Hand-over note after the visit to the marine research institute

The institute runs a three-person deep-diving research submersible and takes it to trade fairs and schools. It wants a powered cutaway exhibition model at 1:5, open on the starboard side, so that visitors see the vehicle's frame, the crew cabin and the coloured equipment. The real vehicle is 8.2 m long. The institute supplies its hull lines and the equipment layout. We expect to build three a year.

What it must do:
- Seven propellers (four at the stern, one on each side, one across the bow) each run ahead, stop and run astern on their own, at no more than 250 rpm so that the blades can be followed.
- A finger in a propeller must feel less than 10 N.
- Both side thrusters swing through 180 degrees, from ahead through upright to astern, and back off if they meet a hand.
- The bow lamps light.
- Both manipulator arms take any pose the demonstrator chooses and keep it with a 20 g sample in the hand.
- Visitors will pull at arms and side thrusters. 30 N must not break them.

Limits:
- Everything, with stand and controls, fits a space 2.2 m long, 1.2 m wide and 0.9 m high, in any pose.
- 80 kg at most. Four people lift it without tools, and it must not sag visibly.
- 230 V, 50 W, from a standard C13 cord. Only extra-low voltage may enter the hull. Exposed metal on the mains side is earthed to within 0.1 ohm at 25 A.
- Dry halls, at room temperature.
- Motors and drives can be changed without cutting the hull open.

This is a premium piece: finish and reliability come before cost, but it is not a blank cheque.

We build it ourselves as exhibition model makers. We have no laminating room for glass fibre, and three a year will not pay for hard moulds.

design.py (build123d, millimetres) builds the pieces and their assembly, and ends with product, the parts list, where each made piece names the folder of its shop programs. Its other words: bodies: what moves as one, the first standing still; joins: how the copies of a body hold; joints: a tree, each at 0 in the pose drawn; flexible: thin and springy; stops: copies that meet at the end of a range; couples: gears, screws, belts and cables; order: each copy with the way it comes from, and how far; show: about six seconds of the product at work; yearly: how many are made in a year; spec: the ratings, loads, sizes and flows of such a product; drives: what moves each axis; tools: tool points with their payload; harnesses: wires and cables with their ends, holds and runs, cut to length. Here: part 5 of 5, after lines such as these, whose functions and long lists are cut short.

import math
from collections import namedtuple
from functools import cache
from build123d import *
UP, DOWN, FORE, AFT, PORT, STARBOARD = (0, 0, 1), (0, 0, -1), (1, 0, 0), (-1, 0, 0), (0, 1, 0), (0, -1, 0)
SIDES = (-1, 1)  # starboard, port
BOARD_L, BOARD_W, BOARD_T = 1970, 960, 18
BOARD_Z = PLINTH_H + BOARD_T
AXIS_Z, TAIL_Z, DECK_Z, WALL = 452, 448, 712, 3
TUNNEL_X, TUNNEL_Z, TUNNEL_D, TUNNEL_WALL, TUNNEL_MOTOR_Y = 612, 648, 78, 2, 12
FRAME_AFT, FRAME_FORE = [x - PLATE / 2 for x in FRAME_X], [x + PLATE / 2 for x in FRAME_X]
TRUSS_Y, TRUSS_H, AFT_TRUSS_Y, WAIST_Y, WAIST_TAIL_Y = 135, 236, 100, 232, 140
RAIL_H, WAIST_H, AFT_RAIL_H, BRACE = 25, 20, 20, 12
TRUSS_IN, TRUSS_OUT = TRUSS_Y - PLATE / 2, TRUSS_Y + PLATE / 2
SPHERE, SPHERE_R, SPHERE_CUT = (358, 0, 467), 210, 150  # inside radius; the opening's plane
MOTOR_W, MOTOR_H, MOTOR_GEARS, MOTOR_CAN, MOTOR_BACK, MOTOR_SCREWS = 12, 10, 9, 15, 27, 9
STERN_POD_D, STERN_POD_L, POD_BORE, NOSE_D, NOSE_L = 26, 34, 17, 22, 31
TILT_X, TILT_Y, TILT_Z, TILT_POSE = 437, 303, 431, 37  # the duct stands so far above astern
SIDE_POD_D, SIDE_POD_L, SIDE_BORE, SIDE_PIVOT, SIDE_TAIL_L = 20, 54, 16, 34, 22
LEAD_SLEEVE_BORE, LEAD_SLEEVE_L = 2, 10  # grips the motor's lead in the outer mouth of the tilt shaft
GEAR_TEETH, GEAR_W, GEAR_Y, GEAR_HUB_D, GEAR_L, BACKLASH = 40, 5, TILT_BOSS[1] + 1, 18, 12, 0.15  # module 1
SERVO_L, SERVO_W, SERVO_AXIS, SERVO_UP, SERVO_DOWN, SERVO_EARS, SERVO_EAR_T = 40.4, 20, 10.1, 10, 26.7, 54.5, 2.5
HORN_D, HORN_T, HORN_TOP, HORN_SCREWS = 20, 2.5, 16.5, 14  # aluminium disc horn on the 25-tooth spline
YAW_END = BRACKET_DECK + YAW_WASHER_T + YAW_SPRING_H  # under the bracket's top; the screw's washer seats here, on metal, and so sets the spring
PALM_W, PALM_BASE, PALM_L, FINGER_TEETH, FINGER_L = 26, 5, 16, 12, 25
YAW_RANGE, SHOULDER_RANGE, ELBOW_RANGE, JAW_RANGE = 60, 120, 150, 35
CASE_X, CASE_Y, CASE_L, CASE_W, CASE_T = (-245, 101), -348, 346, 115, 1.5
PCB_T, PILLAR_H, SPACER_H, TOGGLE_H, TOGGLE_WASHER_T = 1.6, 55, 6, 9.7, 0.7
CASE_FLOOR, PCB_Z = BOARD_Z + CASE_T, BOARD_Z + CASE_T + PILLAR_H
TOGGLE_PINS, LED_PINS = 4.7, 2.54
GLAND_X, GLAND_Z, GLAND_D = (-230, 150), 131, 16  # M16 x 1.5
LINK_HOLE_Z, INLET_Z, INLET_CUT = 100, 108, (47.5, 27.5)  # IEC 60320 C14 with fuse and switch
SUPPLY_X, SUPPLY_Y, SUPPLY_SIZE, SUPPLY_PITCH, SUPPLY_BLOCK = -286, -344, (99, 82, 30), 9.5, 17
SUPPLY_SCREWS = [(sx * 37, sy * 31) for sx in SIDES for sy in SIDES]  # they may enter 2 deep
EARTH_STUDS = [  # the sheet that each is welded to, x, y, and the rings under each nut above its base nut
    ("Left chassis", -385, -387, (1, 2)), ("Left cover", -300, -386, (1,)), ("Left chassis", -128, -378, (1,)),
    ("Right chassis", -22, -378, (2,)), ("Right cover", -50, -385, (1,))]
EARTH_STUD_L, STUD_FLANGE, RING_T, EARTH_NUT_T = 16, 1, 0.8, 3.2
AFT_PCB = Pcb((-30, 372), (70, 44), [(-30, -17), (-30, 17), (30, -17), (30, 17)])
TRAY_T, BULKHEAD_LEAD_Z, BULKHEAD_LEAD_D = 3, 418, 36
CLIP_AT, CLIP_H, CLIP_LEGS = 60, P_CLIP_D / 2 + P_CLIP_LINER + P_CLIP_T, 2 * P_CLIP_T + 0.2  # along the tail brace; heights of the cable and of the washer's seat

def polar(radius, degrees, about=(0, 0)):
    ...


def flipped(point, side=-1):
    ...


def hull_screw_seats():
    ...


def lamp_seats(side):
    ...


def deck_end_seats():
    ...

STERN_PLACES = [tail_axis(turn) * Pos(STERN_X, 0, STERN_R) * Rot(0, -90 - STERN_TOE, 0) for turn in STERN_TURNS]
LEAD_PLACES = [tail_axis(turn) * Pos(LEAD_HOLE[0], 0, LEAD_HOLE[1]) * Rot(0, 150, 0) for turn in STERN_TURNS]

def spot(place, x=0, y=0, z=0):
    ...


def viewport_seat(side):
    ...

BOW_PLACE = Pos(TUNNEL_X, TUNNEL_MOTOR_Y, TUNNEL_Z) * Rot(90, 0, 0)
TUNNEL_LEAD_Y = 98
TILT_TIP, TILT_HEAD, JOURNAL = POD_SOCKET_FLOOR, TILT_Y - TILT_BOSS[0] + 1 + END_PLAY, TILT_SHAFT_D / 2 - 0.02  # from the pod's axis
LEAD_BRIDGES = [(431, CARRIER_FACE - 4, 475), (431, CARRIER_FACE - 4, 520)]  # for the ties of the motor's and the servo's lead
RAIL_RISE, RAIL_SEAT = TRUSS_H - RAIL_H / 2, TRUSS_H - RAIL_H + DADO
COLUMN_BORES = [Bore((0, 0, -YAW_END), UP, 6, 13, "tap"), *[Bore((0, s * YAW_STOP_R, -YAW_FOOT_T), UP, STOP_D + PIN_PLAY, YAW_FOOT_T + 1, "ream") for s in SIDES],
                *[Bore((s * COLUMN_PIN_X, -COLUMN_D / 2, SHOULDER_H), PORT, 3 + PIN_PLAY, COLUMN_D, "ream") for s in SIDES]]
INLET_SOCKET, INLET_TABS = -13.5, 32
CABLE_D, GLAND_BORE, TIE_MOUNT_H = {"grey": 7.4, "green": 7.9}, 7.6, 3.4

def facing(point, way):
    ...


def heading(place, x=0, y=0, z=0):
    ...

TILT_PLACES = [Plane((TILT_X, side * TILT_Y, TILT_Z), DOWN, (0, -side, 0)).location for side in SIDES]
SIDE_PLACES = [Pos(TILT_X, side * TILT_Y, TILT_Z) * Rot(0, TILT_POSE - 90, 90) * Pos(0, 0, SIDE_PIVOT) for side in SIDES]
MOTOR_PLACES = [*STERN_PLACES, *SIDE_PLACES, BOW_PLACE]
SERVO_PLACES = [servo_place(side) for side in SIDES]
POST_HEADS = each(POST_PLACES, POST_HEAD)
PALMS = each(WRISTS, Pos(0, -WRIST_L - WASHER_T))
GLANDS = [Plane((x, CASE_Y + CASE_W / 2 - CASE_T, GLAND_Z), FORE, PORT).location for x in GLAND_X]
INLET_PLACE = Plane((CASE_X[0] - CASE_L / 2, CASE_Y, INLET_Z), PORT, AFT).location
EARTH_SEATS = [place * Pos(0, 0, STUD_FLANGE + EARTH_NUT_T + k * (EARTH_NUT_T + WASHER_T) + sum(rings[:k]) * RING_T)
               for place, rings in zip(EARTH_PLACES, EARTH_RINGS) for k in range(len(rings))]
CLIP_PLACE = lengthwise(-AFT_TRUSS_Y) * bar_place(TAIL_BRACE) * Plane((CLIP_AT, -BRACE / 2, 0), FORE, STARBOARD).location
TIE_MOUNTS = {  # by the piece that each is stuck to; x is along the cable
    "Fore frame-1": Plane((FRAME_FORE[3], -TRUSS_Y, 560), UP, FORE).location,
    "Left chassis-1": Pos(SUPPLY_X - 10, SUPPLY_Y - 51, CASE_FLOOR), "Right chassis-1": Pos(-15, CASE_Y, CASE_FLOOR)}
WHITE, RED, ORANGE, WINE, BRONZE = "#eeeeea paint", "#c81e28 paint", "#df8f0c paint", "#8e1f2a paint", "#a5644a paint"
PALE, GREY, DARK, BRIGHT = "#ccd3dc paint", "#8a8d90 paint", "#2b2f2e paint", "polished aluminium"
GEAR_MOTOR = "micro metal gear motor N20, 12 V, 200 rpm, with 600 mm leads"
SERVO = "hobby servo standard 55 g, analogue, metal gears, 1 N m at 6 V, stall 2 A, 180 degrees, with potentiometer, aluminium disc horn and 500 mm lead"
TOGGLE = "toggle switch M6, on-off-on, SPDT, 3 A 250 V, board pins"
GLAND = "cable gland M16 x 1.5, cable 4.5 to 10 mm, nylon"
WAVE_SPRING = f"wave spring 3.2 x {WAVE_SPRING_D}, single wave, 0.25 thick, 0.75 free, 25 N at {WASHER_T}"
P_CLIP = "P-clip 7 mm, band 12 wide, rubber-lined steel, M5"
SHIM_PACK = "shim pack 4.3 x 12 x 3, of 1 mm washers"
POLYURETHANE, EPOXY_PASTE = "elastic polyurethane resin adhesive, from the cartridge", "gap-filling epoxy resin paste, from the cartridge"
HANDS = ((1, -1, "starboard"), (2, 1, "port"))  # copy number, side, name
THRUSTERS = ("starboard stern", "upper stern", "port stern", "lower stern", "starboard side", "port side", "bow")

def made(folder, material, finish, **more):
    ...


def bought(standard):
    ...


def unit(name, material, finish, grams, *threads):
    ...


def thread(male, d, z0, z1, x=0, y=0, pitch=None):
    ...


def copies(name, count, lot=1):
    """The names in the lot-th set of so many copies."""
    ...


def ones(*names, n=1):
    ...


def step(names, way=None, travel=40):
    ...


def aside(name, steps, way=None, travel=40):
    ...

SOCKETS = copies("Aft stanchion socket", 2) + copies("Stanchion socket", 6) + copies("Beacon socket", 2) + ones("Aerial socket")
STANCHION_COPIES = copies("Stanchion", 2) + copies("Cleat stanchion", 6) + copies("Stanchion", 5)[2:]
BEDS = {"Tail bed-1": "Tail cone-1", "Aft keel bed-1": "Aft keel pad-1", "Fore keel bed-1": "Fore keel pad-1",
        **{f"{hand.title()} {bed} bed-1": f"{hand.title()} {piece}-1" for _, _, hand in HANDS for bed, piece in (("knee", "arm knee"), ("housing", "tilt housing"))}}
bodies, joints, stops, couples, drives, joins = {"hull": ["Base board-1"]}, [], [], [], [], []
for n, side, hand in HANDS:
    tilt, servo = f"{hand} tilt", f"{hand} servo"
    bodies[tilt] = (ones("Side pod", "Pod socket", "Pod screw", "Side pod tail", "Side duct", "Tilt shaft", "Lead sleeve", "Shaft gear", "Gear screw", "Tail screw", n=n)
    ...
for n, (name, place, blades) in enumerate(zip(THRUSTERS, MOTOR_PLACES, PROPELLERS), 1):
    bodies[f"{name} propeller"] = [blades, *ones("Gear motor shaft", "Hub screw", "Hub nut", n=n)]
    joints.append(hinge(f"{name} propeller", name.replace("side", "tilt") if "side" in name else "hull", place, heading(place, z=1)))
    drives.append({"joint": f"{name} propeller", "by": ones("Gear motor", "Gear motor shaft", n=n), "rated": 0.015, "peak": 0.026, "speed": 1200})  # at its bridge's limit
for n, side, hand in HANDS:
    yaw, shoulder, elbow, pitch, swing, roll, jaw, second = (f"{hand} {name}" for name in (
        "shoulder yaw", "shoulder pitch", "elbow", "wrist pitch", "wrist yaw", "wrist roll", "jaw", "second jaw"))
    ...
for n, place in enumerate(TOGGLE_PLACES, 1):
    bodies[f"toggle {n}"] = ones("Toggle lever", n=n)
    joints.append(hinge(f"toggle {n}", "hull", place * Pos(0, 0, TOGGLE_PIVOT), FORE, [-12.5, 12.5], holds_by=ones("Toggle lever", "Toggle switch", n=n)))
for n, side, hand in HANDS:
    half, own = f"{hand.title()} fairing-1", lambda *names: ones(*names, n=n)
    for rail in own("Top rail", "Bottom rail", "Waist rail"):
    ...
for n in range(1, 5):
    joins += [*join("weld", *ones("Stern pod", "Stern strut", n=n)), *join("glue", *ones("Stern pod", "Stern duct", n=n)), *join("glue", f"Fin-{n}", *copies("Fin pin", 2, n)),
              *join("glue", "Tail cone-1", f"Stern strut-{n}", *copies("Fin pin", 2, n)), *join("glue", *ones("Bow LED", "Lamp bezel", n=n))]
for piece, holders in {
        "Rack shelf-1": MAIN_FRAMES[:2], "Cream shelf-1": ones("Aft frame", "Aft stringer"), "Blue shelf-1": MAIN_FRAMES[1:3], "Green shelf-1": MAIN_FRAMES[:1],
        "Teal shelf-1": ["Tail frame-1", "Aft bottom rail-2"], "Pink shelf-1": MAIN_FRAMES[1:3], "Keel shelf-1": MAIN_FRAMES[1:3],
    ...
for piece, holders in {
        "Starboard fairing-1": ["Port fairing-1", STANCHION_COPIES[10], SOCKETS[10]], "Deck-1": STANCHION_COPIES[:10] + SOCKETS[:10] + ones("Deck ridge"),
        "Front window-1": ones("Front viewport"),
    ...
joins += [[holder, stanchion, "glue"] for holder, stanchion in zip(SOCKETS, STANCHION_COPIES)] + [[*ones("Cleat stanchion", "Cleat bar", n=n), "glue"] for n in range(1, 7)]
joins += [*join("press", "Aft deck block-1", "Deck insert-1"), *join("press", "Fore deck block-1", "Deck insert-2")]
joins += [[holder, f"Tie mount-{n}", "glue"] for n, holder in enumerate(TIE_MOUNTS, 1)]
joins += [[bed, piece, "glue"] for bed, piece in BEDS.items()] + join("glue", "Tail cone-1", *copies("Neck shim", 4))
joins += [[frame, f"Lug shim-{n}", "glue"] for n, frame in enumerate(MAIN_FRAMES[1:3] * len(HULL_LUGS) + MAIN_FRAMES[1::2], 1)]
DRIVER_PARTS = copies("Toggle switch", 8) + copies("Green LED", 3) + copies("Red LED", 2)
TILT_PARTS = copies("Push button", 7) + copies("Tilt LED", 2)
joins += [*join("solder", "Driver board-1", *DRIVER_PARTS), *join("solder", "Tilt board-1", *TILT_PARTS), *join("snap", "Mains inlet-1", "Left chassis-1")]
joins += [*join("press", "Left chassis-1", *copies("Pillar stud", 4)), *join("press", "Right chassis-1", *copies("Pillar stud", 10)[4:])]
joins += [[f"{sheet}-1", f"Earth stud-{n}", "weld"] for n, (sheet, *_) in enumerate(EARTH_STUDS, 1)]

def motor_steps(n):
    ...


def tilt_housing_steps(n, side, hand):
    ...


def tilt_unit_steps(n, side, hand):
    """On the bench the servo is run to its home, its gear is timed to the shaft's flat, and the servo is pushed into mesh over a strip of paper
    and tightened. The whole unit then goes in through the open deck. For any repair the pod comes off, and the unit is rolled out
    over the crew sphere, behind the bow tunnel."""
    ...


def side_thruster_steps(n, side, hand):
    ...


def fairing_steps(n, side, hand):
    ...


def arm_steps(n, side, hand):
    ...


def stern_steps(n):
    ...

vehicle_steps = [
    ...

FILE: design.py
    step("Board tray-1", UP), step(copies("Tray screw", 2), UP), step(copies("Board spacer", 4, 2), UP), step("Fore junction board-1", UP), step(copies("Junction screw", 4, 2), UP),
    *[move for hand in HANDS for move in tilt_housing_steps(*hand)], {"put": list(BEDS), "in_place": "poured"},
    *[move for n, side, hand in HANDS[::-1] for move in aside(f"{hand} half", fairing_steps(n, side, hand), (0, side, 0), 300)],
    *[step(f"Fairing screw-{n}", seat.z_dir) for n, seat in enumerate(hull_screw_seats(), 1)], *[step(copies("Deck knee", 3, n), (0, -side, 0)) for n, side, _ in HANDS],
    *[move for hand in HANDS for move in (*tilt_unit_steps(*hand), *side_thruster_steps(*hand))],
    *aside("bow thruster", [step("Port tunnel-1"), *motor_steps(7), step("Pod nose-5", PORT), step("Bow nose screw-1", UP)], PORT, 220), step("Starboard tunnel-1", STARBOARD, 220),
    step("Front viewport-1", viewport_seat(0).z_dir), step("Front window-1", viewport_seat(0).z_dir), step("Dummy camera-1", DOWN),
    *[move for n in range(1, 5) for move in stern_steps(n)], step(STANCHION_COPIES[10], UP),
    *aside("fore skids", [step("Fore skid-1"), step("Skid strut-1", UP), step("Fore skid tie-1", PORT), step("Skid strut-2", PORT), step("Fore skid-2", DOWN)], DOWN, 60),
    *aside("aft skids", [step("Aft skid-1"), step("Aft skid tie-1", PORT), step("Aft skid-2", PORT)], DOWN, 80),
    *[move for n, head in enumerate(POST_HEADS, 1) for move in (
        step(f"Post pin-{n}", heading(head, z=-1), 80), step(f"Post-{n}", heading(head, z=-1), 80), step(f"Post set screw-{n}", heading(head, x=1), 10))],
    *[move for hand in HANDS for move in arm_steps(*hand)], step("Sample basket-1", DOWN),
    *[step(copies("Basket screw", 2, n), (0, -side, 0), 15) for n, side, _ in HANDS]]


def stud_steps(sheet, way):
    return [step(name, way) for n, stud in enumerate(EARTH_STUDS, 1) if stud[0] == sheet for name in (f"Earth stud-{n}", f"Earth nut-{len(EARTH_SEATS) + n}")]


def ring_steps(way, *seats):
    return [step(f"Earth {name}-{n}", way) for n in seats for name in ("washer", "nut")]


def case_steps(n, name, pillars):
    return [step(f"{name} chassis-1"), *stud_steps(f"{name} chassis", UP), step([f"Pillar stud-{k}" for k in pillars], DOWN), step([f"Pillar-{k}" for k in pillars], UP),
            step(f"Cable gland-{n}", PORT), step(f"Gland nut-{n}", STARBOARD, 10), step(f"Tie mount-{n + 1}", UP)]


order = [
    step("Plinth side-1"), step(copies("Plinth end", 2) + copies("Plinth tie", 2), PORT), step("Plinth side-2", PORT), step("Base board-1", UP),
    step(copies("Plinth screw", 8), DOWN, 80), step(copies("Handle", 4), UP), step(copies("Handle washer", 8), DOWN), step(copies("Handle screw", 8), DOWN),
    *aside("vehicle", vehicle_steps, UP), step(copies("Post washer", 4), DOWN), step(copies("Post screw", 4), DOWN),
    *aside("left box", [*case_steps(1, "Left", range(1, 5)), {"put": ["Power supply-1"], "path": [[-15, 0, 10], [0, 0, 70]]}, step(copies("Supply washer", 4), DOWN),
                        step(copies("Supply screw", 4), DOWN), step("Mains inlet-1", AFT), *ring_steps(UP, 1, 2)], UP),
    *aside("right box", case_steps(2, "Right", range(5, 11)), UP), step(copies("Chassis screw", 4), UP), step("Grommet-1", FORE, 10), *ring_steps(UP, 4, 5),
    *aside("driver board", [step("Driver board-1"), step(DRIVER_PARTS + copies("Toggle lever", 8), UP)], UP),
    *aside("tilt board", [step("Tilt board-1"), step(TILT_PARTS, UP)], UP), step(copies("Board screw", 10), UP),
    step(ones("Cable clip", "Clip liner"), heading(CLIP_PLACE, z=1), 10), *[step(name, heading(CLIP_PLACE, z=1), 15) for name in ones("Clip washer", "Clip screw")],
    *[move for name, seat in (("Left", 3), ("Right", 6)) for move in aside(  # the ring goes on before its washer
        f"{name.lower()} lid", [step(f"{name} cover-1"), *stud_steps(f"{name} cover", DOWN), *ring_steps(DOWN, seat)], UP, 80)],
    step(copies("Toggle washer", 8), UP), step(copies("Toggle nut", 8), UP), step(copies("Cover screw", 4), PORT, 15),
    *aside("deck", [step("Deck-1"), step(SOCKETS[:10], DOWN),
                    step(STANCHION_COPIES[:10] + ones("Starboard lifting block", "Port lifting block", "Starboard lifting eye", "Port lifting eye"), UP),
                    step(copies("Cleat bar", 6), AFT), step("Deck ridge-1", UP)], UP),
    step(copies("Deck screw", 2), UP), *[step(f"Deck screw-{n}", seat.z_dir) for n, seat in enumerate(deck_end_seats(), 3)]]


def scene(turns, tilt, seconds, **arm):
    move = {f"{name} propeller": 360 * turns for name in THRUSTERS}
    for _, side, hand in HANDS:
        move[f"{hand} tilt"] = tilt
        move.update({f"{hand} {joint.replace('_', ' ')}": value * (side if "yaw" in joint else 1) for joint, value in arm.items()})
    return {"move": move, "seconds": seconds, "steady": True}


show = [
    {"move": {f"toggle {n}": 12.5 for n in range(1, 9)}, "light": True, "seconds": 0.5},
    scene(2, -TILT_POSE, 1.2, shoulder_pitch=50, elbow=90),
    scene(4, 90 - TILT_POSE, 1.2, shoulder_yaw=45, shoulder_pitch=80, elbow=125, wrist_pitch=-35, jaw=JAW_RANGE),
    scene(6, 180 - TILT_POSE, 1.2, wrist_roll=180, wrist_yaw=30, jaw=5),
    scene(8, 90 - TILT_POSE, 1.2, shoulder_yaw=-25, shoulder_pitch=45, elbow=40, wrist_pitch=-40, wrist_yaw=-30),
    scene(10, 0, 1.2, shoulder_yaw=0, shoulder_pitch=0, elbow=0, wrist_pitch=0, wrist_yaw=0, wrist_roll=0, jaw=0)]


# ---------------------------------------------------------------- wiring
# 230 V: cord, inlet with switch and T2A fuse, power supply. The inlet's earth is clamped between two nuts of its own on the welded stud, the rings of
# supply and cover under a third; no ring bears on the coat. Earth wires go on from the left chassis to the right one, and from that to its cover.
# Each toggle's toothed washer bites a land of the left cover that is masked from the coat. Both chassis, both covers and the toggles are tested
# from the inlet's earth pin: 0.1 ohm at most at 25 A. The 12 V side is separated from the mains in the supply, and floats.
# 12 V, 4.2 A: power supply, behind three polyfuses of 24 V that hold 1.5 A and trip by 3 A, which is what one XH contact bears.
# F1 feeds seven DRV8870 bridges and the bow lamps (0.85 A with every motor stalled). Each bridge limits its motor to 0.1 A: 0.6 W with the propeller jammed.
# F2 and F3 each feed one servo's converter, by a core and a return of its own in the link and the green cable (1.25 A at stall).
# The tilt board measures both feeds. It sends a servo pulses only while it moves; without pulses the servo is off.
# After 60 ms above 0.5 A it backs the duct away from what it met, and after 60 ms more it drops the pulses.
# 6 V, 3 A for each servo, which stalls at 2 A: two LM2596 on the fore junction board.
# 5 V, 0.1 A: an AMS1117 on the driver board, for the toggles and their lamps, and one on the tilt board, for the controller.
# Stern motors 1 to 4: toggles 1 to 4, bridges U1 to U4, grey cable, aft junction board, their own leads.
# Side motors 5, 6 and bow motor 7: toggles 5 to 7, bridges U5 to U7, link, green cable, fore junction board, their own leads.
# A side motor's lead is drawn into the tilt shaft and its sleeve on the bench, and twists along the bore; it is soldered to the motor at the pod's open tail.
# Tilt servos: buttons, ATtiny1616, green cable, fore junction board. Bow lamps: toggle 8, link, green cable, fore junction board.
# The inlet's switch cuts all drives. The ATtiny gets its program at the UPDI header when the tilt board is made.
def motor_nets(*motors):
    return [f"M{n}{pole}" for n in motors for pole in "AB"]


STERN_NETS = motor_nets(1, 2, 3, 4)
LINK_NETS = [*motor_nets(5, 6, 7), "LAMPS", "GND", "FUSED1_12V", "GND", "FUSED2_12V"]
BOW_NETS = [*motor_nets(5, 6, 7), "LAMPS", "GND", "BOW1_12V", "GND", "BOW2_12V", "GND", "PULSE1", "PULSE2"]
CORE_COLOURS = ("white", "brown", "green", "yellow", "grey", "pink", "blue", "black", "red", "black", "red", "black", "violet", "orange")
FEED_AMPS = 1.25
AMPS = {"LAMPS": 0.06, "GND": 1.3, "PULSE1": 0.01, "PULSE2": 0.01, **{f"{net}{n}_12V": FEED_AMPS for net in ("FUSED", "BOW") for n in (1, 2)}}
SERVO_VOLTS, SERVO_AMPS, RUNNING = 6, 2, 0.25  # at stall, and the share of that current when it runs free
MOTOR_AMPS = 0.3  # with a margin: a motor stalls at 0.2


def socket(board, reference, threaded=True):
    """A lead that is threaded through a hole gets its housing afterwards."""
    return {"board": f"{board} board-1", "ref": reference, "fitted_in_place": threaded, "keyed": "numbered sleeve"}


def terminal(on, by, at, out, **more):
    return {"on": on, "by": by, "at": at, "out": out, **more}


def two_leads(on, by, place, z, pitch):
    return terminal(on, by, spot(place, z=z), heading(place, z=-1), row=heading(place, x=1), pitch=pitch)


def motor_end(n):
    return two_leads(f"Gear motor-{n}", "lead", MOTOR_PLACES[n - 1], -MOTOR_BACK, 8)


def pair_of_wires(nets, amps):
    return [[net, f"a.{pin}", f"b.{pin}", f"AWG28 silicone {colour}", amps] for pin, (net, colour) in enumerate(zip(nets, ("red", "black")), 1)]


def dab(on, place, z):
    return {"by": "glue", "on": on, "at": spot(place, z=z), "along": heading(place, z=1)}


def tie(on, at, along):
    return {"tie": on, "at": at, "along": along}


def mount(n, bundle):
    place = list(TIE_MOUNTS.values())[n - 1]
    return tie(f"Tie mount-{n}", spot(place, z=TIE_MOUNT_H + bundle / 2), heading(place, x=1))


def sphere_tape(bearing, rise):
    """On the front of the crew sphere, for a lead that climbs it."""
    place = Pos(SPHERE) * Rot(0, 0, bearing) * Rot(0, -rise, 0) * Pos(SPHERE_R + WALL + 1.2, 0, 0)
    return {**dab("Closed dome-1" if bearing > 0 else "Open dome-1", place, 0), "by": "tape"}


def lead(name, after, first, last, way, holds=None, **conductors):
    return {"name": name, "after": after, "ends": {"a": first, "b": last}, "holds": holds or {}, "runs": [["a", *way, "b"]], **conductors}


def inlet_tabs(x, **more):
    return terminal("Mains inlet-1", "spade 4.8", spot(INLET_PLACE, x, 0, -INLET_TABS), FORE, row=PORT, **more)


def supply_screws(k):
    return terminal("Power supply-1", "fork M3", (SUPPLY_X + (SUPPLY_BLOCK - SUPPLY_SIZE[0]) / 2, SUPPLY_Y + k * SUPPLY_PITCH, CASE_FLOOR + 15), AFT, row=PORT, pitch=SUPPLY_PITCH)


def earth_ring(stud, seat, out, z=0):
    place = EARTH_SEATS[seat - 1]
    return terminal(f"Earth stud-{stud}", "ring M4", spot(place, z=z), out, row=heading(place, z=1))


def umbilical(n, colour, size, nets, first, last, way, holds):
    gland = {"by": f"Cable gland-{n}", "at": spot(GLANDS[n - 1], z=17.5), "along": PORT}
    cores = [[net, str(pin), str(pin), core, AMPS.get(net, MOTOR_AMPS)] for pin, (net, core) in enumerate(zip(nets, CORE_COLOURS), 1)]
    return lead(f"{colour.title()} cable", "Board screw-1", first, last, way, {"gland": gland, **holds},
                cables=[{"kind": f"{len(nets)}x{size} {colour} cable", "d": CABLE_D[colour], "from": "a", "to": "b", "cores": cores}])


CORD_Z, EARTH_WIRE = BOARD_Z + 3.5, [["PE", "a.1", "b.1", "0.75 mm2 green-yellow"]]
harnesses = [
    lead("Mains cord", "Cover screw-1", terminal("Mains inlet-1", "C13", spot(INLET_PLACE, INLET_SOCKET, 0, 3), AFT, row=UP),
         {"by": "open", "at": (-630, BOARD_W / 2, CORD_Z), "out": STARBOARD},
         [910, (-500, -335, 98), (-518, -206, CORD_Z), (-551, -53, CORD_Z), (-547, 125, CORD_Z), (-615, 400, CORD_Z)],
         cables=[{"kind": "3x0.75 black mains cable", "d": 6.5, "from": "a", "to": "b", "amps": 0.6}]),
    lead("Mains wires", "Mains inlet-1", inlet_tabs(7, pitch=14), supply_screws(1.5), [46],
         wires=[["N", "a.1", "b.1", "0.75 mm2 blue", 0.6], ["L", "a.2", "b.2", "0.75 mm2 brown", 0.6]]),
    lead("Inlet earth", "Mains inlet-1", inlet_tabs(-14), earth_ring(1, 1, FORE), [62, (-358, -370, 104), (-358, -384, 90)], wires=EARTH_WIRE),
    lead("Supply earth", "Earth nut-1", supply_screws(0), earth_ring(1, 2, PORT), [70, (-362, -346, 90), (-382, -358, 88)], wires=EARTH_WIRE),
    lead("Cover earth", "Earth nut-1", earth_ring(1, 2, AFT, RING_T), earth_ring(2, 3, AFT), [175, (-408, -390, 100), (-392, -395, 114), (-345, -396, 104), (-335, -392, 132)], wires=EARTH_WIRE),
    lead("Box earth", "Grommet-1", earth_ring(3, 4, FORE), earth_ring(4, 5, AFT),
         [130, (-92, CASE_Y - 9, 97), (-72, CASE_Y - 5.5, LINK_HOLE_Z), (-56, CASE_Y - 9, 97)], wires=EARTH_WIRE),
    lead("Right cover earth", "Grommet-1", earth_ring(4, 5, FORE, RING_T), earth_ring(5, 6, FORE), [170, (14, -384, 90), (0, -396, 102), (-45, -396, 100), (-16, -390, 128)], wires=EARTH_WIRE),
    lead("12 V wires", "Board screw-1", supply_screws(-1.5), socket("Driver", "J1", False),
         [92, (-350, -372, 95), (-338, -394, 88), "floor", 100, (-252, -401, 88), (-228, -390, 96)], {"floor": mount(2, 3.6)},
         wires=[["+12V_IN", "a.1", "b.1", "AWG20 red", 4.2], ["GND", "a.2", "b.2", "AWG20 black", 4.2]]),
    lead("Link", "Board screw-1", socket("Driver", "J3"), socket("Tilt", "J1"),
         [120, (-95, CASE_Y, 104), (-72, CASE_Y, LINK_HOLE_Z), "floor", 85, (30, CASE_Y, 95)], {"floor": mount(3, 6.2)},
         wires=[[net, f"a.{pin}", f"b.{pin}", f"AWG22 {core}", AMPS.get(net, MOTOR_AMPS)] for pin, (net, core) in enumerate(zip(LINK_NETS, CORE_COLOURS), 1)]),
    umbilical(1, "grey", 0.34, STERN_NETS, socket("Driver", "J2"), socket("Aft junction", "J5"),
              [72, "gland", 485, (-255, -238, 133), (-330, -232, 152), (-420, -222, 240), (-468, -180, 345), "brace", 76, (-484, -62, 374)],
              {"brace": {"by": "Clip liner-1", "at": spot(CLIP_PLACE, z=CLIP_H), "along": PORT, "after": "Clip screw-1"}}),
    umbilical(2, "green", 0.25, BOW_NETS, socket("Tilt", "J2"), socket("Fore junction", "J1"),
              [67, "gland", 435, (175, -238, 134), (240, -228, 152), (300, -215, 180), (350, -184, 224), (342, -152, 260), (295, -136, 264),
               "sill", 400, (160, -134, 272), (120, -132, 380), "frame", 168, (120, -120, 630), "bend", 72, "rail", 212, (312, -95, 692), (358, -34, 719)],
              {"sill": tie("Bottom rail-1", (240, -TRUSS_Y, AXIS_Z - TRUSS_H + RAIL_H + CABLE_D["green"] / 2), AFT), "frame": mount(1, CABLE_D["green"]),
               **{name: tie("Top rail-1", (x, 4 - TRUSS_IN, AXIS_Z + RAIL_RISE), FORE) for name, x in (("bend", 190), ("rail", 262))}}),

    lead("Bow motor lead", "@bow thruster", motor_end(7), socket("Fore junction", "J7"),
         [40, "nose", 55, (TUNNEL_X - 14, TUNNEL_LEAD_Y - 2, TUNNEL_Z), "wall", 135, (545, 60, 610), "tape", 150, (500, 14, 700), (490, 14, 740)],
         {"nose": dab("Pod nose-5", BOW_PLACE, -STERN_POD_L - NOSE_L), "wall": dab("Port tunnel-1", facing((TUNNEL_X, TUNNEL_LEAD_Y, TUNNEL_Z), AFT), TUNNEL_D / 2),
          "tape": sphere_tape(7, 47)},
         wires=pair_of_wires(motor_nets(7), MOTOR_AMPS))]

for n, (place, hole) in enumerate(zip(STERN_PLACES, LEAD_PLACES), 1):
    y = AFT_PCB.centre[0] + 6 * n - 15
    harnesses.append(lead(
        f"Stern motor lead {n}", f"@stern thruster {n}", motor_end(n), socket("Aft junction", f"J{n}"),
        [40, "nose", 70, "hull", (275, 320, 315, 280)[n - 1], spot(hole, z=28), (-570, y, BULKHEAD_LEAD_Z), (-520, y, BULKHEAD_LEAD_Z), (-498, y, 396)],
        {"nose": dab(f"Pod nose-{n}", place, -STERN_POD_L - NOSE_L), "hull": dab("Tail cone-1", hole, 3)}, wires=pair_of_wires(motor_nets(n), MOTOR_AMPS)))

for n, side, hand in HANDS:
    at = lambda *point: flipped(point, side)
    round_ring = lambda angle, radius: at(FRAME_FORE[4] + 2, *polar(radius, angle, SPHERE[1:]))
    ring_tie = lambda angle, radius: tie("Ring frame-1", round_ring(angle, radius), at(0, *polar(1, angle + 90)))
    bridge_tie = lambda k, beside: {**tie(f"{hand.title()} servo carrier-1", at(*Vector(LEAD_BRIDGES[k]) + (beside, -2, 0)), UP), "after": f"Servo screw-{4 * n}"}
    harnesses += [
        lead(f"Side motor lead {n}", f"@{hand} tilt unit", {**motor_end(4 + n), "by": "solder"}, socket("Fore junction", f"J{4 + n}"),
             [54, spot(SIDE_PLACES[n - 1], z=-SIDE_PIVOT - 9), "shaft", 125, at(TILT_X, GEAR_Y, TILT_Z), at(TILT_X, 218, TILT_Z), at(429, 211, 440), "bridge",
              205, at(424, 222, 510), at(410, 200, 575), "high", 170, at(420, 90, 706), at(440, 57, 739)],
             {"shaft": {"by": f"Lead sleeve-{n}", "at": spot(TILT_PLACES[n - 1], z=TILT_TIP + LEAD_SLEEVE_L / 2), "along": (0, -side, 0)},
              "bridge": bridge_tie(0, -4.6), "high": ring_tie(50, 235)},
             wires=pair_of_wires(motor_nets(4 + n), MOTOR_AMPS)),
        lead(f"Servo lead {n}", f"@{hand} tilt unit", terminal(f"Servo case-{n}", "lead", spot(SERVO_PLACES[n - 1], SERVO_AXIS, 0, 6 - SERVO_DOWN), DOWN, row=FORE, pitch=1.6),
             socket("Fore junction", f"J{1 + n}", False), [115, at(442, 218, 445), at(434, 222, 470), "bridge", 215, at(432, 208, 565), at(416, 150, 640), "high", 110, at(412, 72, 722), at(424, 56, 739)],
             {"bridge": bridge_tie(1, 5), "high": ring_tie(64, 228)},
             wires=[[net, f"a.{pin}", f"b.{pin}", f"AWG22 {core}", amps]
                    for pin, (net, core, amps) in enumerate((("GND", "brown", SERVO_AMPS), (f"SERVO{n}_6V", "red", SERVO_AMPS), (f"PULSE{n}", "orange", 0.01)), 1)])]
    ways = ([240, at(640, 48, 592), at(545, 46, 590), "tape", 160, at(495, 36, 705), at(485, 33, 741)], [190, at(515, 170, 540), "tape", 155, at(462, 80, 700), at(460, 60, 737)])
    for k, (seat, way, bearing) in enumerate(zip(lamp_seats(side), ways, (16, 42)), 2 * n - 1):  # soldered to the lamps on the bench
        harnesses.append(lead(f"Lamp lead {k}", f"@{hand} half", two_leads(f"Bow LED-{k}", "solder", seat.location, -10, LED_PINS), socket("Fore junction", f"J{10 + k}", False),
                              way, {"tape": sphere_tape(side * bearing, 45)}, wires=pair_of_wires((f"LAMP{k}", "GND"), 0.02)))


product = {
    "name": "Cutaway exhibition model of the 1:5, with switch boxes",
    "yearly": 3,
    "pieces": {
        "Base board": made("base_board", "plywood", "#5670ad paint"),
        "Plinth side": made("plinth_side", "aluminium 6061-T6", PALE),
        "Plinth end": made("plinth_end", "aluminium 6061-T6", PALE),
        "Plinth tie": made("plinth_tie", "aluminium 6061-T6", PALE),
        "Handle": made("handle", "aluminium 6061-T6", BRIGHT),
        "Tail bulkhead": made("tail_bulkhead", "aluminium 6061-T6", ORANGE),
        "Tail frame": made("tail_frame", "aluminium 6061-T6", ORANGE),
        "Aft frame": made("aft_frame", "aluminium 6061-T6", ORANGE),
        "Middle frame": made("middle_frame", "aluminium 6061-T6", ORANGE),
        "Fore frame": made("fore_frame", "aluminium 6061-T6", ORANGE),
        "Ring frame": made("ring_frame", "aluminium 6061-T6", ORANGE),
        "Post bearer": made("post_bearer", "aluminium 6061-T6", ORANGE),
        "Top rail": made("top_rail", "aluminium 6061-T6", ORANGE),
        "Bottom rail": made("bottom_rail", "aluminium 6061-T6", ORANGE),
        "Waist rail": made("waist_rail", "aluminium 6061-T6", ORANGE),
        "Aft top rail": made("aft_top_rail", "aluminium 6061-T6", ORANGE),
        "Aft bottom rail": made("aft_bottom_rail", "aluminium 6061-T6", ORANGE),
        "Aft waist rail": made("aft_waist_rail", "aluminium 6061-T6", ORANGE),
        "Tail stringer": made("tail_stringer", "aluminium 6061-T6", ORANGE),
        "Aft stringer": made("aft_stringer", "aluminium 6061-T6", ORANGE),
        "Middle stringer": made("middle_stringer", "aluminium 6061-T6", ORANGE),
        "Fore stringer": made("fore_stringer", "aluminium 6061-T6", ORANGE),
        "Tail brace": made("tail_brace", "aluminium 6061-T6", ORANGE),
        "Aft brace": made("aft_brace", "aluminium 6061-T6", ORANGE),
        "Upper brace": made("upper_brace", "aluminium 6061-T6", ORANGE),
        "Bow brace": made("bow_brace", "aluminium 6061-T6", ORANGE),
        "Rack shelf": made("rack_shelf", "aluminium 6061-T6", ORANGE),
        "Cream shelf": made("cream_shelf", "aluminium 6061-T6", ORANGE),
        "Gold shelf": made("gold_shelf", "aluminium 6061-T6", ORANGE),
        "Blue shelf": made("blue_shelf", "aluminium 6061-T6", ORANGE),
        "Green shelf": made("green_shelf", "aluminium 6061-T6", ORANGE),
        "Teal shelf": made("teal_shelf", "aluminium 6061-T6", ORANGE),
        "Tray shelf": made("tray_shelf", "aluminium 6061-T6", ORANGE),
        "Pink shelf": made("pink_shelf", "aluminium 6061-T6", ORANGE),
        "Keel shelf": made("keel_shelf", "aluminium 6061-T6", ORANGE),
        "Weight shelf": made("weight_shelf", "aluminium 6061-T6", ORANGE),
        "Bottle leg": made("bottle_leg", "aluminium 6061-T6", ORANGE),
        "Bottle shelf": made("bottle_shelf", "aluminium 6061-T6", ORANGE),
        "Aft band cheek": made("aft_band_cheek", "aluminium 5052-H32", ORANGE),
        "Fore band cheek": made("fore_band_cheek", "aluminium 5052-H32", ORANGE),
        "Band": made("band", "aluminium 5052-H32", ORANGE),
        "Aft panel": made("aft_panel", "ABS", "#4f88b5 paint"),
        "Middle panel": made("middle_panel", "ABS", "#4f88b5 paint"),
        "Fore panel": made("fore_panel", "ABS", "#4f88b5 paint"),
        "Board tray": made("board_tray", "aluminium 5052-H32", "aluminium"),
        "Aft keel pad": made("aft_keel_pad", "PA12", "grey plastic"),
        "Fore keel pad": made("fore_keel_pad", "PA12", "grey plastic"),
        "Starboard arm knee": made("starboard_arm_knee", "PA12", "grey plastic"),
        "Port arm knee": made("port_arm_knee", "PA12", "grey plastic"),
        "Sphere cradle": made("sphere_cradle", "PA12", ORANGE),
        "Closed dome": made("closed_dome", "ABS", "#55575a paint", inside="#c9c9bf paint"),
        "Open dome": made("open_dome", "ABS", "#55575a paint", inside="#c9c9bf paint"),
        "Sphere rim": made("sphere_rim", "ABS", WINE),
        "Hatch": made("hatch", "resin", GREY),
        "Cabin floor": made("cabin_floor", "PA12", "#263c48 paint"),
        "Console": made("console", "PA12", "#6f7468 paint"),
        "Pilot figure": made("pilot_figure", "PA12", "#17306e paint"),
        "Life support": made("life_support", "PA12", "#9fb6c4 paint"),
        "Gold sphere": made("gold_sphere", "PA12", "#a07d1c paint"),
        "Blue sphere": made("blue_sphere", "PA12", "#1a5a94 paint"),
        "Vessel rack": made("vessel_rack", "PA12", PALE),
        "Vessel strap": made("vessel_strap", "PA12", PALE),
        "Blue vessel": made("small_vessel", "ABS", "#2272b5 paint"),
        "Green vessel": made("small_vessel", "ABS", "#12805f paint"),
        "Cream vessel": made("cream_vessel", "ABS", "#b5b08c paint"),
        "Red bottle": made("red_bottle", "ABS", WINE),
        "Green box": made("green_box", "PA12", "#23ad92 paint"),
        "Teal box": made("teal_box", "PA12", "#128089 paint"),
        "Keel box": made("keel_box", "PA12", "#4d5a4a paint"),
        "Pink box": made("pink_box", "PA12", "#c96f86 paint"),
        "Pink box foot": made("pink_box_foot", "PA12", WINE),
        "Dummy valve": made("dummy_valve", "resin", "#5f86a6 paint"),
        "Dummy pipework": made("dummy_pipework", "PA12", "#8c9a9c paint"),
        "Riser": made("riser", "aluminium 5052-H32", PALE),
        "Dummy pump": made("dummy_pump", "PA12", "#b59a16 paint"),
        "Dummy manifold": made("dummy_manifold", "PA12", "#1d4f4c paint"),
        "Red case": made("small_case", "PA12", WINE),
        "Green case": made("small_case", "PA12", "#3d5c45 paint"),
        "Lilac case": made("flat_case", "PA12", "#c9a9c6 paint"),
        "Blue case": made("flat_case", "PA12", "#4f8fb8 paint"),
        "Dummy drop works": made("dummy_drop_works", "PA12", "#56687d paint"),
        "Starboard fairing": made("starboard_fairing", "ABS", WHITE, inside="#3d5566 paint"),
        "Port fairing": made("port_fairing", "ABS", WHITE, inside="#3d5566 paint"),
        "Stem strip": made("stem_strip", "ABS", "dark grey plastic"),
        "Keel strip": made("keel_strip", "ABS", "dark grey plastic"),
        "Aft keel strip": made("aft_keel_strip", "ABS", "dark grey plastic"),
        "Crown strip": made("crown_strip", "ABS", "dark grey plastic"),
        "Aft deck block": made("aft_deck_block", "PA12", "grey plastic"),
        "Fore deck block": made("fore_deck_block", "PA12", "grey plastic"),
        "Deck knee": made("deck_knee", "PA12", "grey plastic"),
        "Deck": made("deck", "ABS", RED),
        "Deck ridge": made("deck_ridge", "resin", RED),
        "Stanchion": made("stanchion", "aluminium 6061-T6", BRIGHT),
        "Cleat stanchion": made("cleat_stanchion", "aluminium 6061-T6", BRIGHT),
        "Aft stanchion socket": made("aft_stanchion_socket", "PA12", "grey plastic"),
        "Stanchion socket": made("stanchion_socket", "PA12", "grey plastic"),
        "Beacon socket": made("beacon_socket", "PA12", "grey plastic"),
        "Aerial socket": made("aerial_socket", "PA12", "grey plastic"),
        "Starboard lifting block": made("starboard_lifting_block", "resin", WHITE),
        "Starboard lifting eye": made("starboard_lifting_eye", "resin", WHITE),
        "Starboard tag eye": made("starboard_tag_eye", "resin", WHITE),
        "Port lifting block": made("port_lifting_block", "resin", WHITE),
        "Port lifting eye": made("port_lifting_eye", "resin", WHITE),
        "Port tag eye": made("port_tag_eye", "resin", WHITE),
        "Tail cone": made("tail_cone", "PA12", WHITE),
        "Fin": made("fin", "PA12", RED),
        "Starboard viewport": made("starboard_viewport", "resin", "#667085 paint"),
        "Port viewport": made("port_viewport", "resin", "#667085 paint"),
        "Front viewport": made("front_viewport", "resin", "#667085 paint"),
        "Side window": made("side_window", "acrylic", "clear"),
        "Front window": made("front_window", "acrylic", "clear"),
        "Lamp bezel": made("lamp_bezel", "aluminium 6061-T6", BRIGHT),
        "Dummy camera": made("dummy_camera", "resin", "#8d97a8 paint"),
        "Starboard tunnel": made("starboard_tunnel", "PA12", "#aab2bd paint"),
        "Port tunnel": made("port_tunnel", "PA12", "#aab2bd paint"),
        "Stern pod": made("stern_pod", "aluminium 6061-T6", WHITE),
        "Stern strut": made("stern_strut", "aluminium 6061-T6", WHITE),
        "Stern duct": made("stern_duct", "resin", DARK),
        "Pod nose": made("pod_nose", "resin", "#55505a paint"),
        "Stern propeller": made("stern_propeller", "resin", BRONZE),
        "Side propeller": made("side_propeller", "resin", BRONZE),
        "Bow propeller": made("bow_propeller", "resin", BRONZE),
        "Side pod": made("side_pod", "brass C360", "nickel"),
        "Side pod tail": made("side_pod_tail", "brass C360", "nickel"),
        "Side duct": made("side_duct", "resin", "#a9a7a2 paint"),
        "Pod socket": made("pod_socket", "brass C360", "nickel"),
        "Tilt shaft": made("tilt_shaft", "brass C360", "brass"),
        "Starboard tilt housing": made("starboard_tilt_housing", "PA12", "grey plastic"),
        "Port tilt housing": made("port_tilt_housing", "PA12", "grey plastic"),
        "Starboard servo carrier": made("starboard_servo_carrier", "PA12", "grey plastic"),
        "Port servo carrier": made("port_servo_carrier", "PA12", "grey plastic"),
        "Shaft gear": made("shaft_gear", "brass C360", "brass"),
        "Servo gear": made("servo_gear", "acetal (POM)", "white plastic"),
        "Starboard arm bracket": made("starboard_arm_bracket", "PA12", WHITE),
        "Port arm bracket": made("port_arm_bracket", "PA12", WHITE),
        "Sample basket": made("sample_basket", "stainless steel 304", "stainless steel"),
        "Dummy ram": made("dummy_ram", "brass C360", "brass"),
        "Shoulder column": made("shoulder_column", "aluminium 6061-T6", BRIGHT, threads=[thread(False, 6, -YAW_END, COLUMN_BORES[0].depth - YAW_END)]),
        "Shoulder eye": made("shoulder_eye", "aluminium 6061-T6", BRIGHT),
        "Upper arm": made("upper_arm", "aluminium 6061-T6", BRIGHT),
        "Forearm": made("forearm", "aluminium 6061-T6", BRIGHT),
        "Wrist knuckle": made("wrist_knuckle", "aluminium 6061-T6", BRIGHT),
        "Wrist": made("wrist", "aluminium 6061-T6", BRIGHT),
        "Palm": made("palm", "aluminium 6061-T6", BRIGHT),
        "Leading finger": made("leading_finger", "resin", "#a9a7a2 paint"),
        "Following finger": made("following_finger", "resin", "#a9a7a2 paint"),
        "Left chassis": made("left_chassis", "steel DC01", PALE),
        "Left cover": made("left_cover", "steel DC01", PALE),
        "Right chassis": made("right_chassis", "steel DC01", PALE),
        "Right cover": made("right_cover", "steel DC01", PALE),
        "Driver board": made("driver_board", "FR4", "green plastic"),
        "Tilt board": made("tilt_board", "FR4", "green plastic"),
        "Fore junction board": made("fore_junction_board", "FR4", "green plastic"),
        "Aft junction board": made("aft_junction_board", "FR4", "green plastic"),
        "Gear motor": unit(GEAR_MOTOR, "steel", "zinc steel", 8.5, *[thread(False, 1.6, 0, -1.5, s * MOTOR_SCREWS / 2) for s in SIDES]),
        "Gear motor shaft": unit(GEAR_MOTOR, "steel", "steel", 1.5),
        "Motor screw": bought("ISO4762 M1.6x3"),
        "Hub screw": bought("ISO4026 M2x4"),
        "Hub nut": bought("ISO4032 M2"),
        "Nose screw": bought("ISO4026 M2x4"),
        "Tail screw": bought("ISO4026 M2x2"),
        "Bow nose screw": bought("TAPPING 2.2x6.5"),
        "Servo case": unit(SERVO, "PA6-GF30", "black plastic", 53.8),
        "Servo output": unit(SERVO, "aluminium", "aluminium", 3.8, *[thread(False, 3, HORN_TOP, HORN_TOP - HORN_T, s * HORN_SCREWS / 2) for s in SIDES]),
        "Servo screw": bought("TAPPING 3.5x9.5"),
        "Housing screw": bought("TAPPING 4.2x25"),
        "Horn screw": bought("ISO7380 M3x5"),
        "Gear screw": bought("ISO4026 M3x5"),
        "Pod screw": bought("ISO4026 M3x4"),
        "Lead sleeve": unit("silicone sleeve 2 x 4 x 10", "silicone", "black rubber", 0.1),
        "Carrier insert": bought("INSERT M4x8"),
        "Carrier screw": bought("ISO7380 M4x16"),
        "Carrier pin": bought("ISO2338 6x14"),
        "Tilt bush": unit("flanged composite bush 8 x 10 x 5.5, flange 15", "steel with bronze and PTFE lining", "tin-plated steel", 1.9),
        "Fin pin": bought("ISO2338 10x60"),
        "Bow LED": {"bought": "LED 5", "finish": "clear"},
        "Fairing screw": bought("ISO7380 M4x16"),
        "Deck screw": bought("ISO7380 M4x16"),
        "Deck insert": bought("INSERT M4x8"),
        "Cleat bar": bought("ISO2338 4x35"),
        "Neck screw": bought("TAPPING 4.2x25"),
        "Neck washer": unit("thick washer DIN 440 R M5, 5.5 x 18 x 2", "steel", "zinc steel", 3.6),
        "Neck shim": unit(SHIM_PACK, "steel", "zinc steel", 2.3),
        "Lug shim": unit(SHIM_PACK, "steel", "zinc steel", 2.3),
        "Tail bed": unit(EPOXY_PASTE, "epoxy resin", "grey plastic", 27),
        "Aft keel bed": unit(POLYURETHANE, "polyurethane resin", "black rubber", 3.7),
        "Fore keel bed": unit(POLYURETHANE, "polyurethane resin", "black rubber", 3.5),
        "Starboard knee bed": unit(EPOXY_PASTE, "epoxy resin", "grey plastic", 11),
        "Port knee bed": unit(EPOXY_PASTE, "epoxy resin", "grey plastic", 11),
        "Starboard housing bed": unit(POLYURETHANE, "polyurethane resin", "black rubber", 4.7),
        "Port housing bed": unit(POLYURETHANE, "polyurethane resin", "black rubber", 4.7),
        "Knee screw": bought("TAPPING 4.2x32"),
        "Bracket nut": bought("ISO4032 M6"),
        "Bracket washer": bought("ISO7089 M6"),
        "Bracket bolt": bought("ISO4762 M6x90"),
        "Keel washer": bought("ISO7089 M4"),
        "Keel screw": bought("ISO7380 M4x16"),
        "Cradle screw": bought("ISO7380 M4x12"),
        "Tray screw": bought("ISO7380 M4x12"),
        "Rack screw": bought("ISO7380 M3x8"),
        "Equipment screw": bought("TAPPING 2.9x13"),
        "Board spacer": unit("spacer sleeve 3.2 x 6 x 6", "aluminium", "aluminium", 0.3),
        "Junction screw": bought("ISO7380 M3x12"),
        "Post": made("post", "brass C260", "brass"),
        "Fore skid": made("fore_skid", "stainless steel 304", "stainless steel"),
        "Aft skid": made("aft_skid", "stainless steel 304", "stainless steel"),
        "Skid strut": made("skid_strut", "stainless steel 304", "stainless steel"),
        "Fore skid tie": made("fore_skid_tie", "stainless steel 304", "stainless steel"),
        "Aft skid tie": made("aft_skid_tie", "stainless steel 304", "stainless steel"),
        "Post pin": bought("ISO2338 10x90"),
        "Post set screw": bought("ISO4026 M6x6"),
        "Post washer": unit("large washer ISO 7093 M8, 8.4 x 24 x 2", "steel", "zinc steel", 6.2),
        "Post screw": bought("ISO4762 M8x35"),
        "Handle washer": bought("ISO7089 M6"),
        "Handle screw": bought("ISO4762 M6x30"),
        "Plinth screw": bought("TAPPING 4.2x16"),
        "Yaw bush": unit("wrapped composite bush 12 x 14 x 6", "steel with bronze and PTFE lining", "tin-plated steel", 1.84),
        "Yaw washer": unit("large washer ISO 7093 M12, 13 x 37 x 3", "steel", "zinc steel", 22.2),
        "Yaw disc spring": unit("three disc springs in series, DIN 2093 C, 25 x 12.2 x 0.7, 4.8 free, 515 N at 3.45", "spring steel", "blackened steel", 6.15),
        "Yaw end washer": unit("large washer ISO 7093 M6, 6.4 x 18 x 1.6", "steel", "zinc steel", 2.79),
        "Yaw screw": bought("ISO4762 M6x12"),
        "Yaw stop pin": bought("ISO2338 6x10"),
        "Column pin": bought("ISO2338 3x18"),
        "Stop pin": bought("ISO2338 6x14"),
        "Large pivot": bought("ISO7380 M4x22"),
        "Large spring washer": unit("two nested disc springs 12 x 4.2 x 0.6, 1.6 free, 1100 N at 1.3", "spring steel", "blackened steel", 0.9),
        "Large pivot nut": bought("ISO10511 M4"),
        "Large friction washer": unit("nylon washer 4.3 x 12 x 0.5", "PA6", "white plastic", 0.06),
        "Small pivot": bought("ISO7380 M3x20"),
        "Small spring washer": unit("disc spring 8 x 3.2 x 0.5, 0.7 free, 350 N at 0.55", "spring steel", "blackened steel", 0.2),
        "Small pivot nut": bought("ISO10511 M3"),
        "Small friction washer": bought("NYLON M3"),
        "Finger pivot": bought("ISO7380 M3x20"),
        "Finger pivot nut": bought("ISO10511 M3"),
        "Finger friction washer": bought("NYLON M3"),
        "Finger spring washer": unit(WAVE_SPRING, "spring steel", "steel", 0.12),
        "Roll wave washer": unit(WAVE_SPRING, "spring steel", "steel", 0.12),
        "Roll screw": bought("ISO4762 M3x12"),
        "Chassis screw": bought("TAPPING 4.2x16"),
        "Cover screw": bought("TAPPING 2.9x9.5"),
        "Pillar stud": bought("STUD M3x10"),
        "Pillar": unit("hexagon standoff M3 x 55, female-female", "brass", "brass", 9, thread(False, 3, 0, PILLAR_H)),
        "Board screw": bought("ISO7380 M3x8"),
        "Earth stud": unit("weld stud M4 x 16, ISO 13918 PT, steel 4.8, copper plated", "mild steel S235", "copper plated steel", 1.35, thread(True, 4, STUD_FLANGE, EARTH_STUD_L)),
        "Earth washer": unit("toothed lock washer DIN 6798 A M4, 4.3 x 8 x 0.5", "spring steel", "zinc steel", 0.14),
        "Earth nut": bought("ISO4032 M4"),
        "Power supply": unit("enclosed power supply 230 V to 12 V 50 W, 4.2 A, 99 x 82 x 30", "aluminium", "aluminium", 230, *[thread(False, 3, 0, 3.5, x, y) for x, y in SUPPLY_SCREWS]),
        "Supply washer": bought("ISO7089 M3"),
        "Supply screw": bought("ISO7380 M3x4"),
        "Mains inlet": unit("IEC appliance inlet with switch and fuse T2A, C14, 10 A, snap-in, 1.5 mm", "PA6", "black plastic", 28.5),
        "Cable gland": unit(GLAND, "PA6", "grey plastic", 6, thread(True, GLAND_D, 0, -8, pitch=1.5)),
        "Gland nut": unit("gland locknut M16 x 1.5", "PA6", "grey plastic", 1.5, thread(False, GLAND_D, 0, 5, pitch=1.5)),
        "Grommet": {**unit("rubber grommet for a 20 mm hole, 20 x 15, 3 mm panel", "rubber", "black rubber", 2.17), "flexible": True},
        "Bulkhead grommet": unit("open grommet 36 x 30, groove 5", "rubber", "black rubber", 5),
        "Tie mount": unit("self-adhesive cable tie mount 12.5 x 12.5", "PA6", "white plastic", 0.3),
        "Cable clip": unit(P_CLIP, "zinc steel", "zinc steel", 4.7),
        "Clip liner": {**unit(P_CLIP, "rubber", "black rubber", 0.8), "flexible": True},
        "Clip washer": bought("ISO7089 M5"),
        "Clip screw": bought("ISO7380 M5x12"),
        "Toggle switch": unit(TOGGLE, "brass", "nickel", 3.2, thread(True, 6, TOGGLE_H, TOGGLE_H + 9, pitch=0.75)),
        "Toggle lever": unit(TOGGLE, "brass", "chrome", 0.9),
        "Toggle washer": unit("toothed lock washer DIN 6798 J M6, 6.4 x 11 x 0.7", "spring steel", "zinc steel", 0.3),
        "Toggle nut": unit("panel nut M6 x 0.75, 8 across flats", "brass", "nickel", 0.4, thread(False, 6, 0, 2, pitch=0.75)),
        "Green LED": unit("indicator LED, 5 mm, green, 20 mA", "epoxy", "green plastic", 0.3),
        "Red LED": unit("indicator LED, 5 mm, red, 20 mA", "epoxy", "red plastic", 0.3),
        "Tilt LED": unit("indicator LED, 8 mm, red, 20 mA", "epoxy", "red plastic", 0.7),
        "Push button": unit("tactile switch 12 x 12 x 14, through-hole, 2.6 N", "PA6", "grey plastic", 1.5),
        "Basket screw": bought("TAPPING 2.9x9.5"),
    },
    "bodies": bodies, "joins": joins, "joints": joints, "stops": stops, "couples": couples, "drives": drives,
    "tools": [{"on": f"Leading finger-{n}", "at": spot(PALMS[n - 1], y=1 - PALM_L - FINGER_L), "payload_kg": 0.02} for n in (1, 2)],
    "harnesses": harnesses, "order": order, "show": show,
    "spec": {"grams": 71000, "volts": 230, "watts": 50},
}
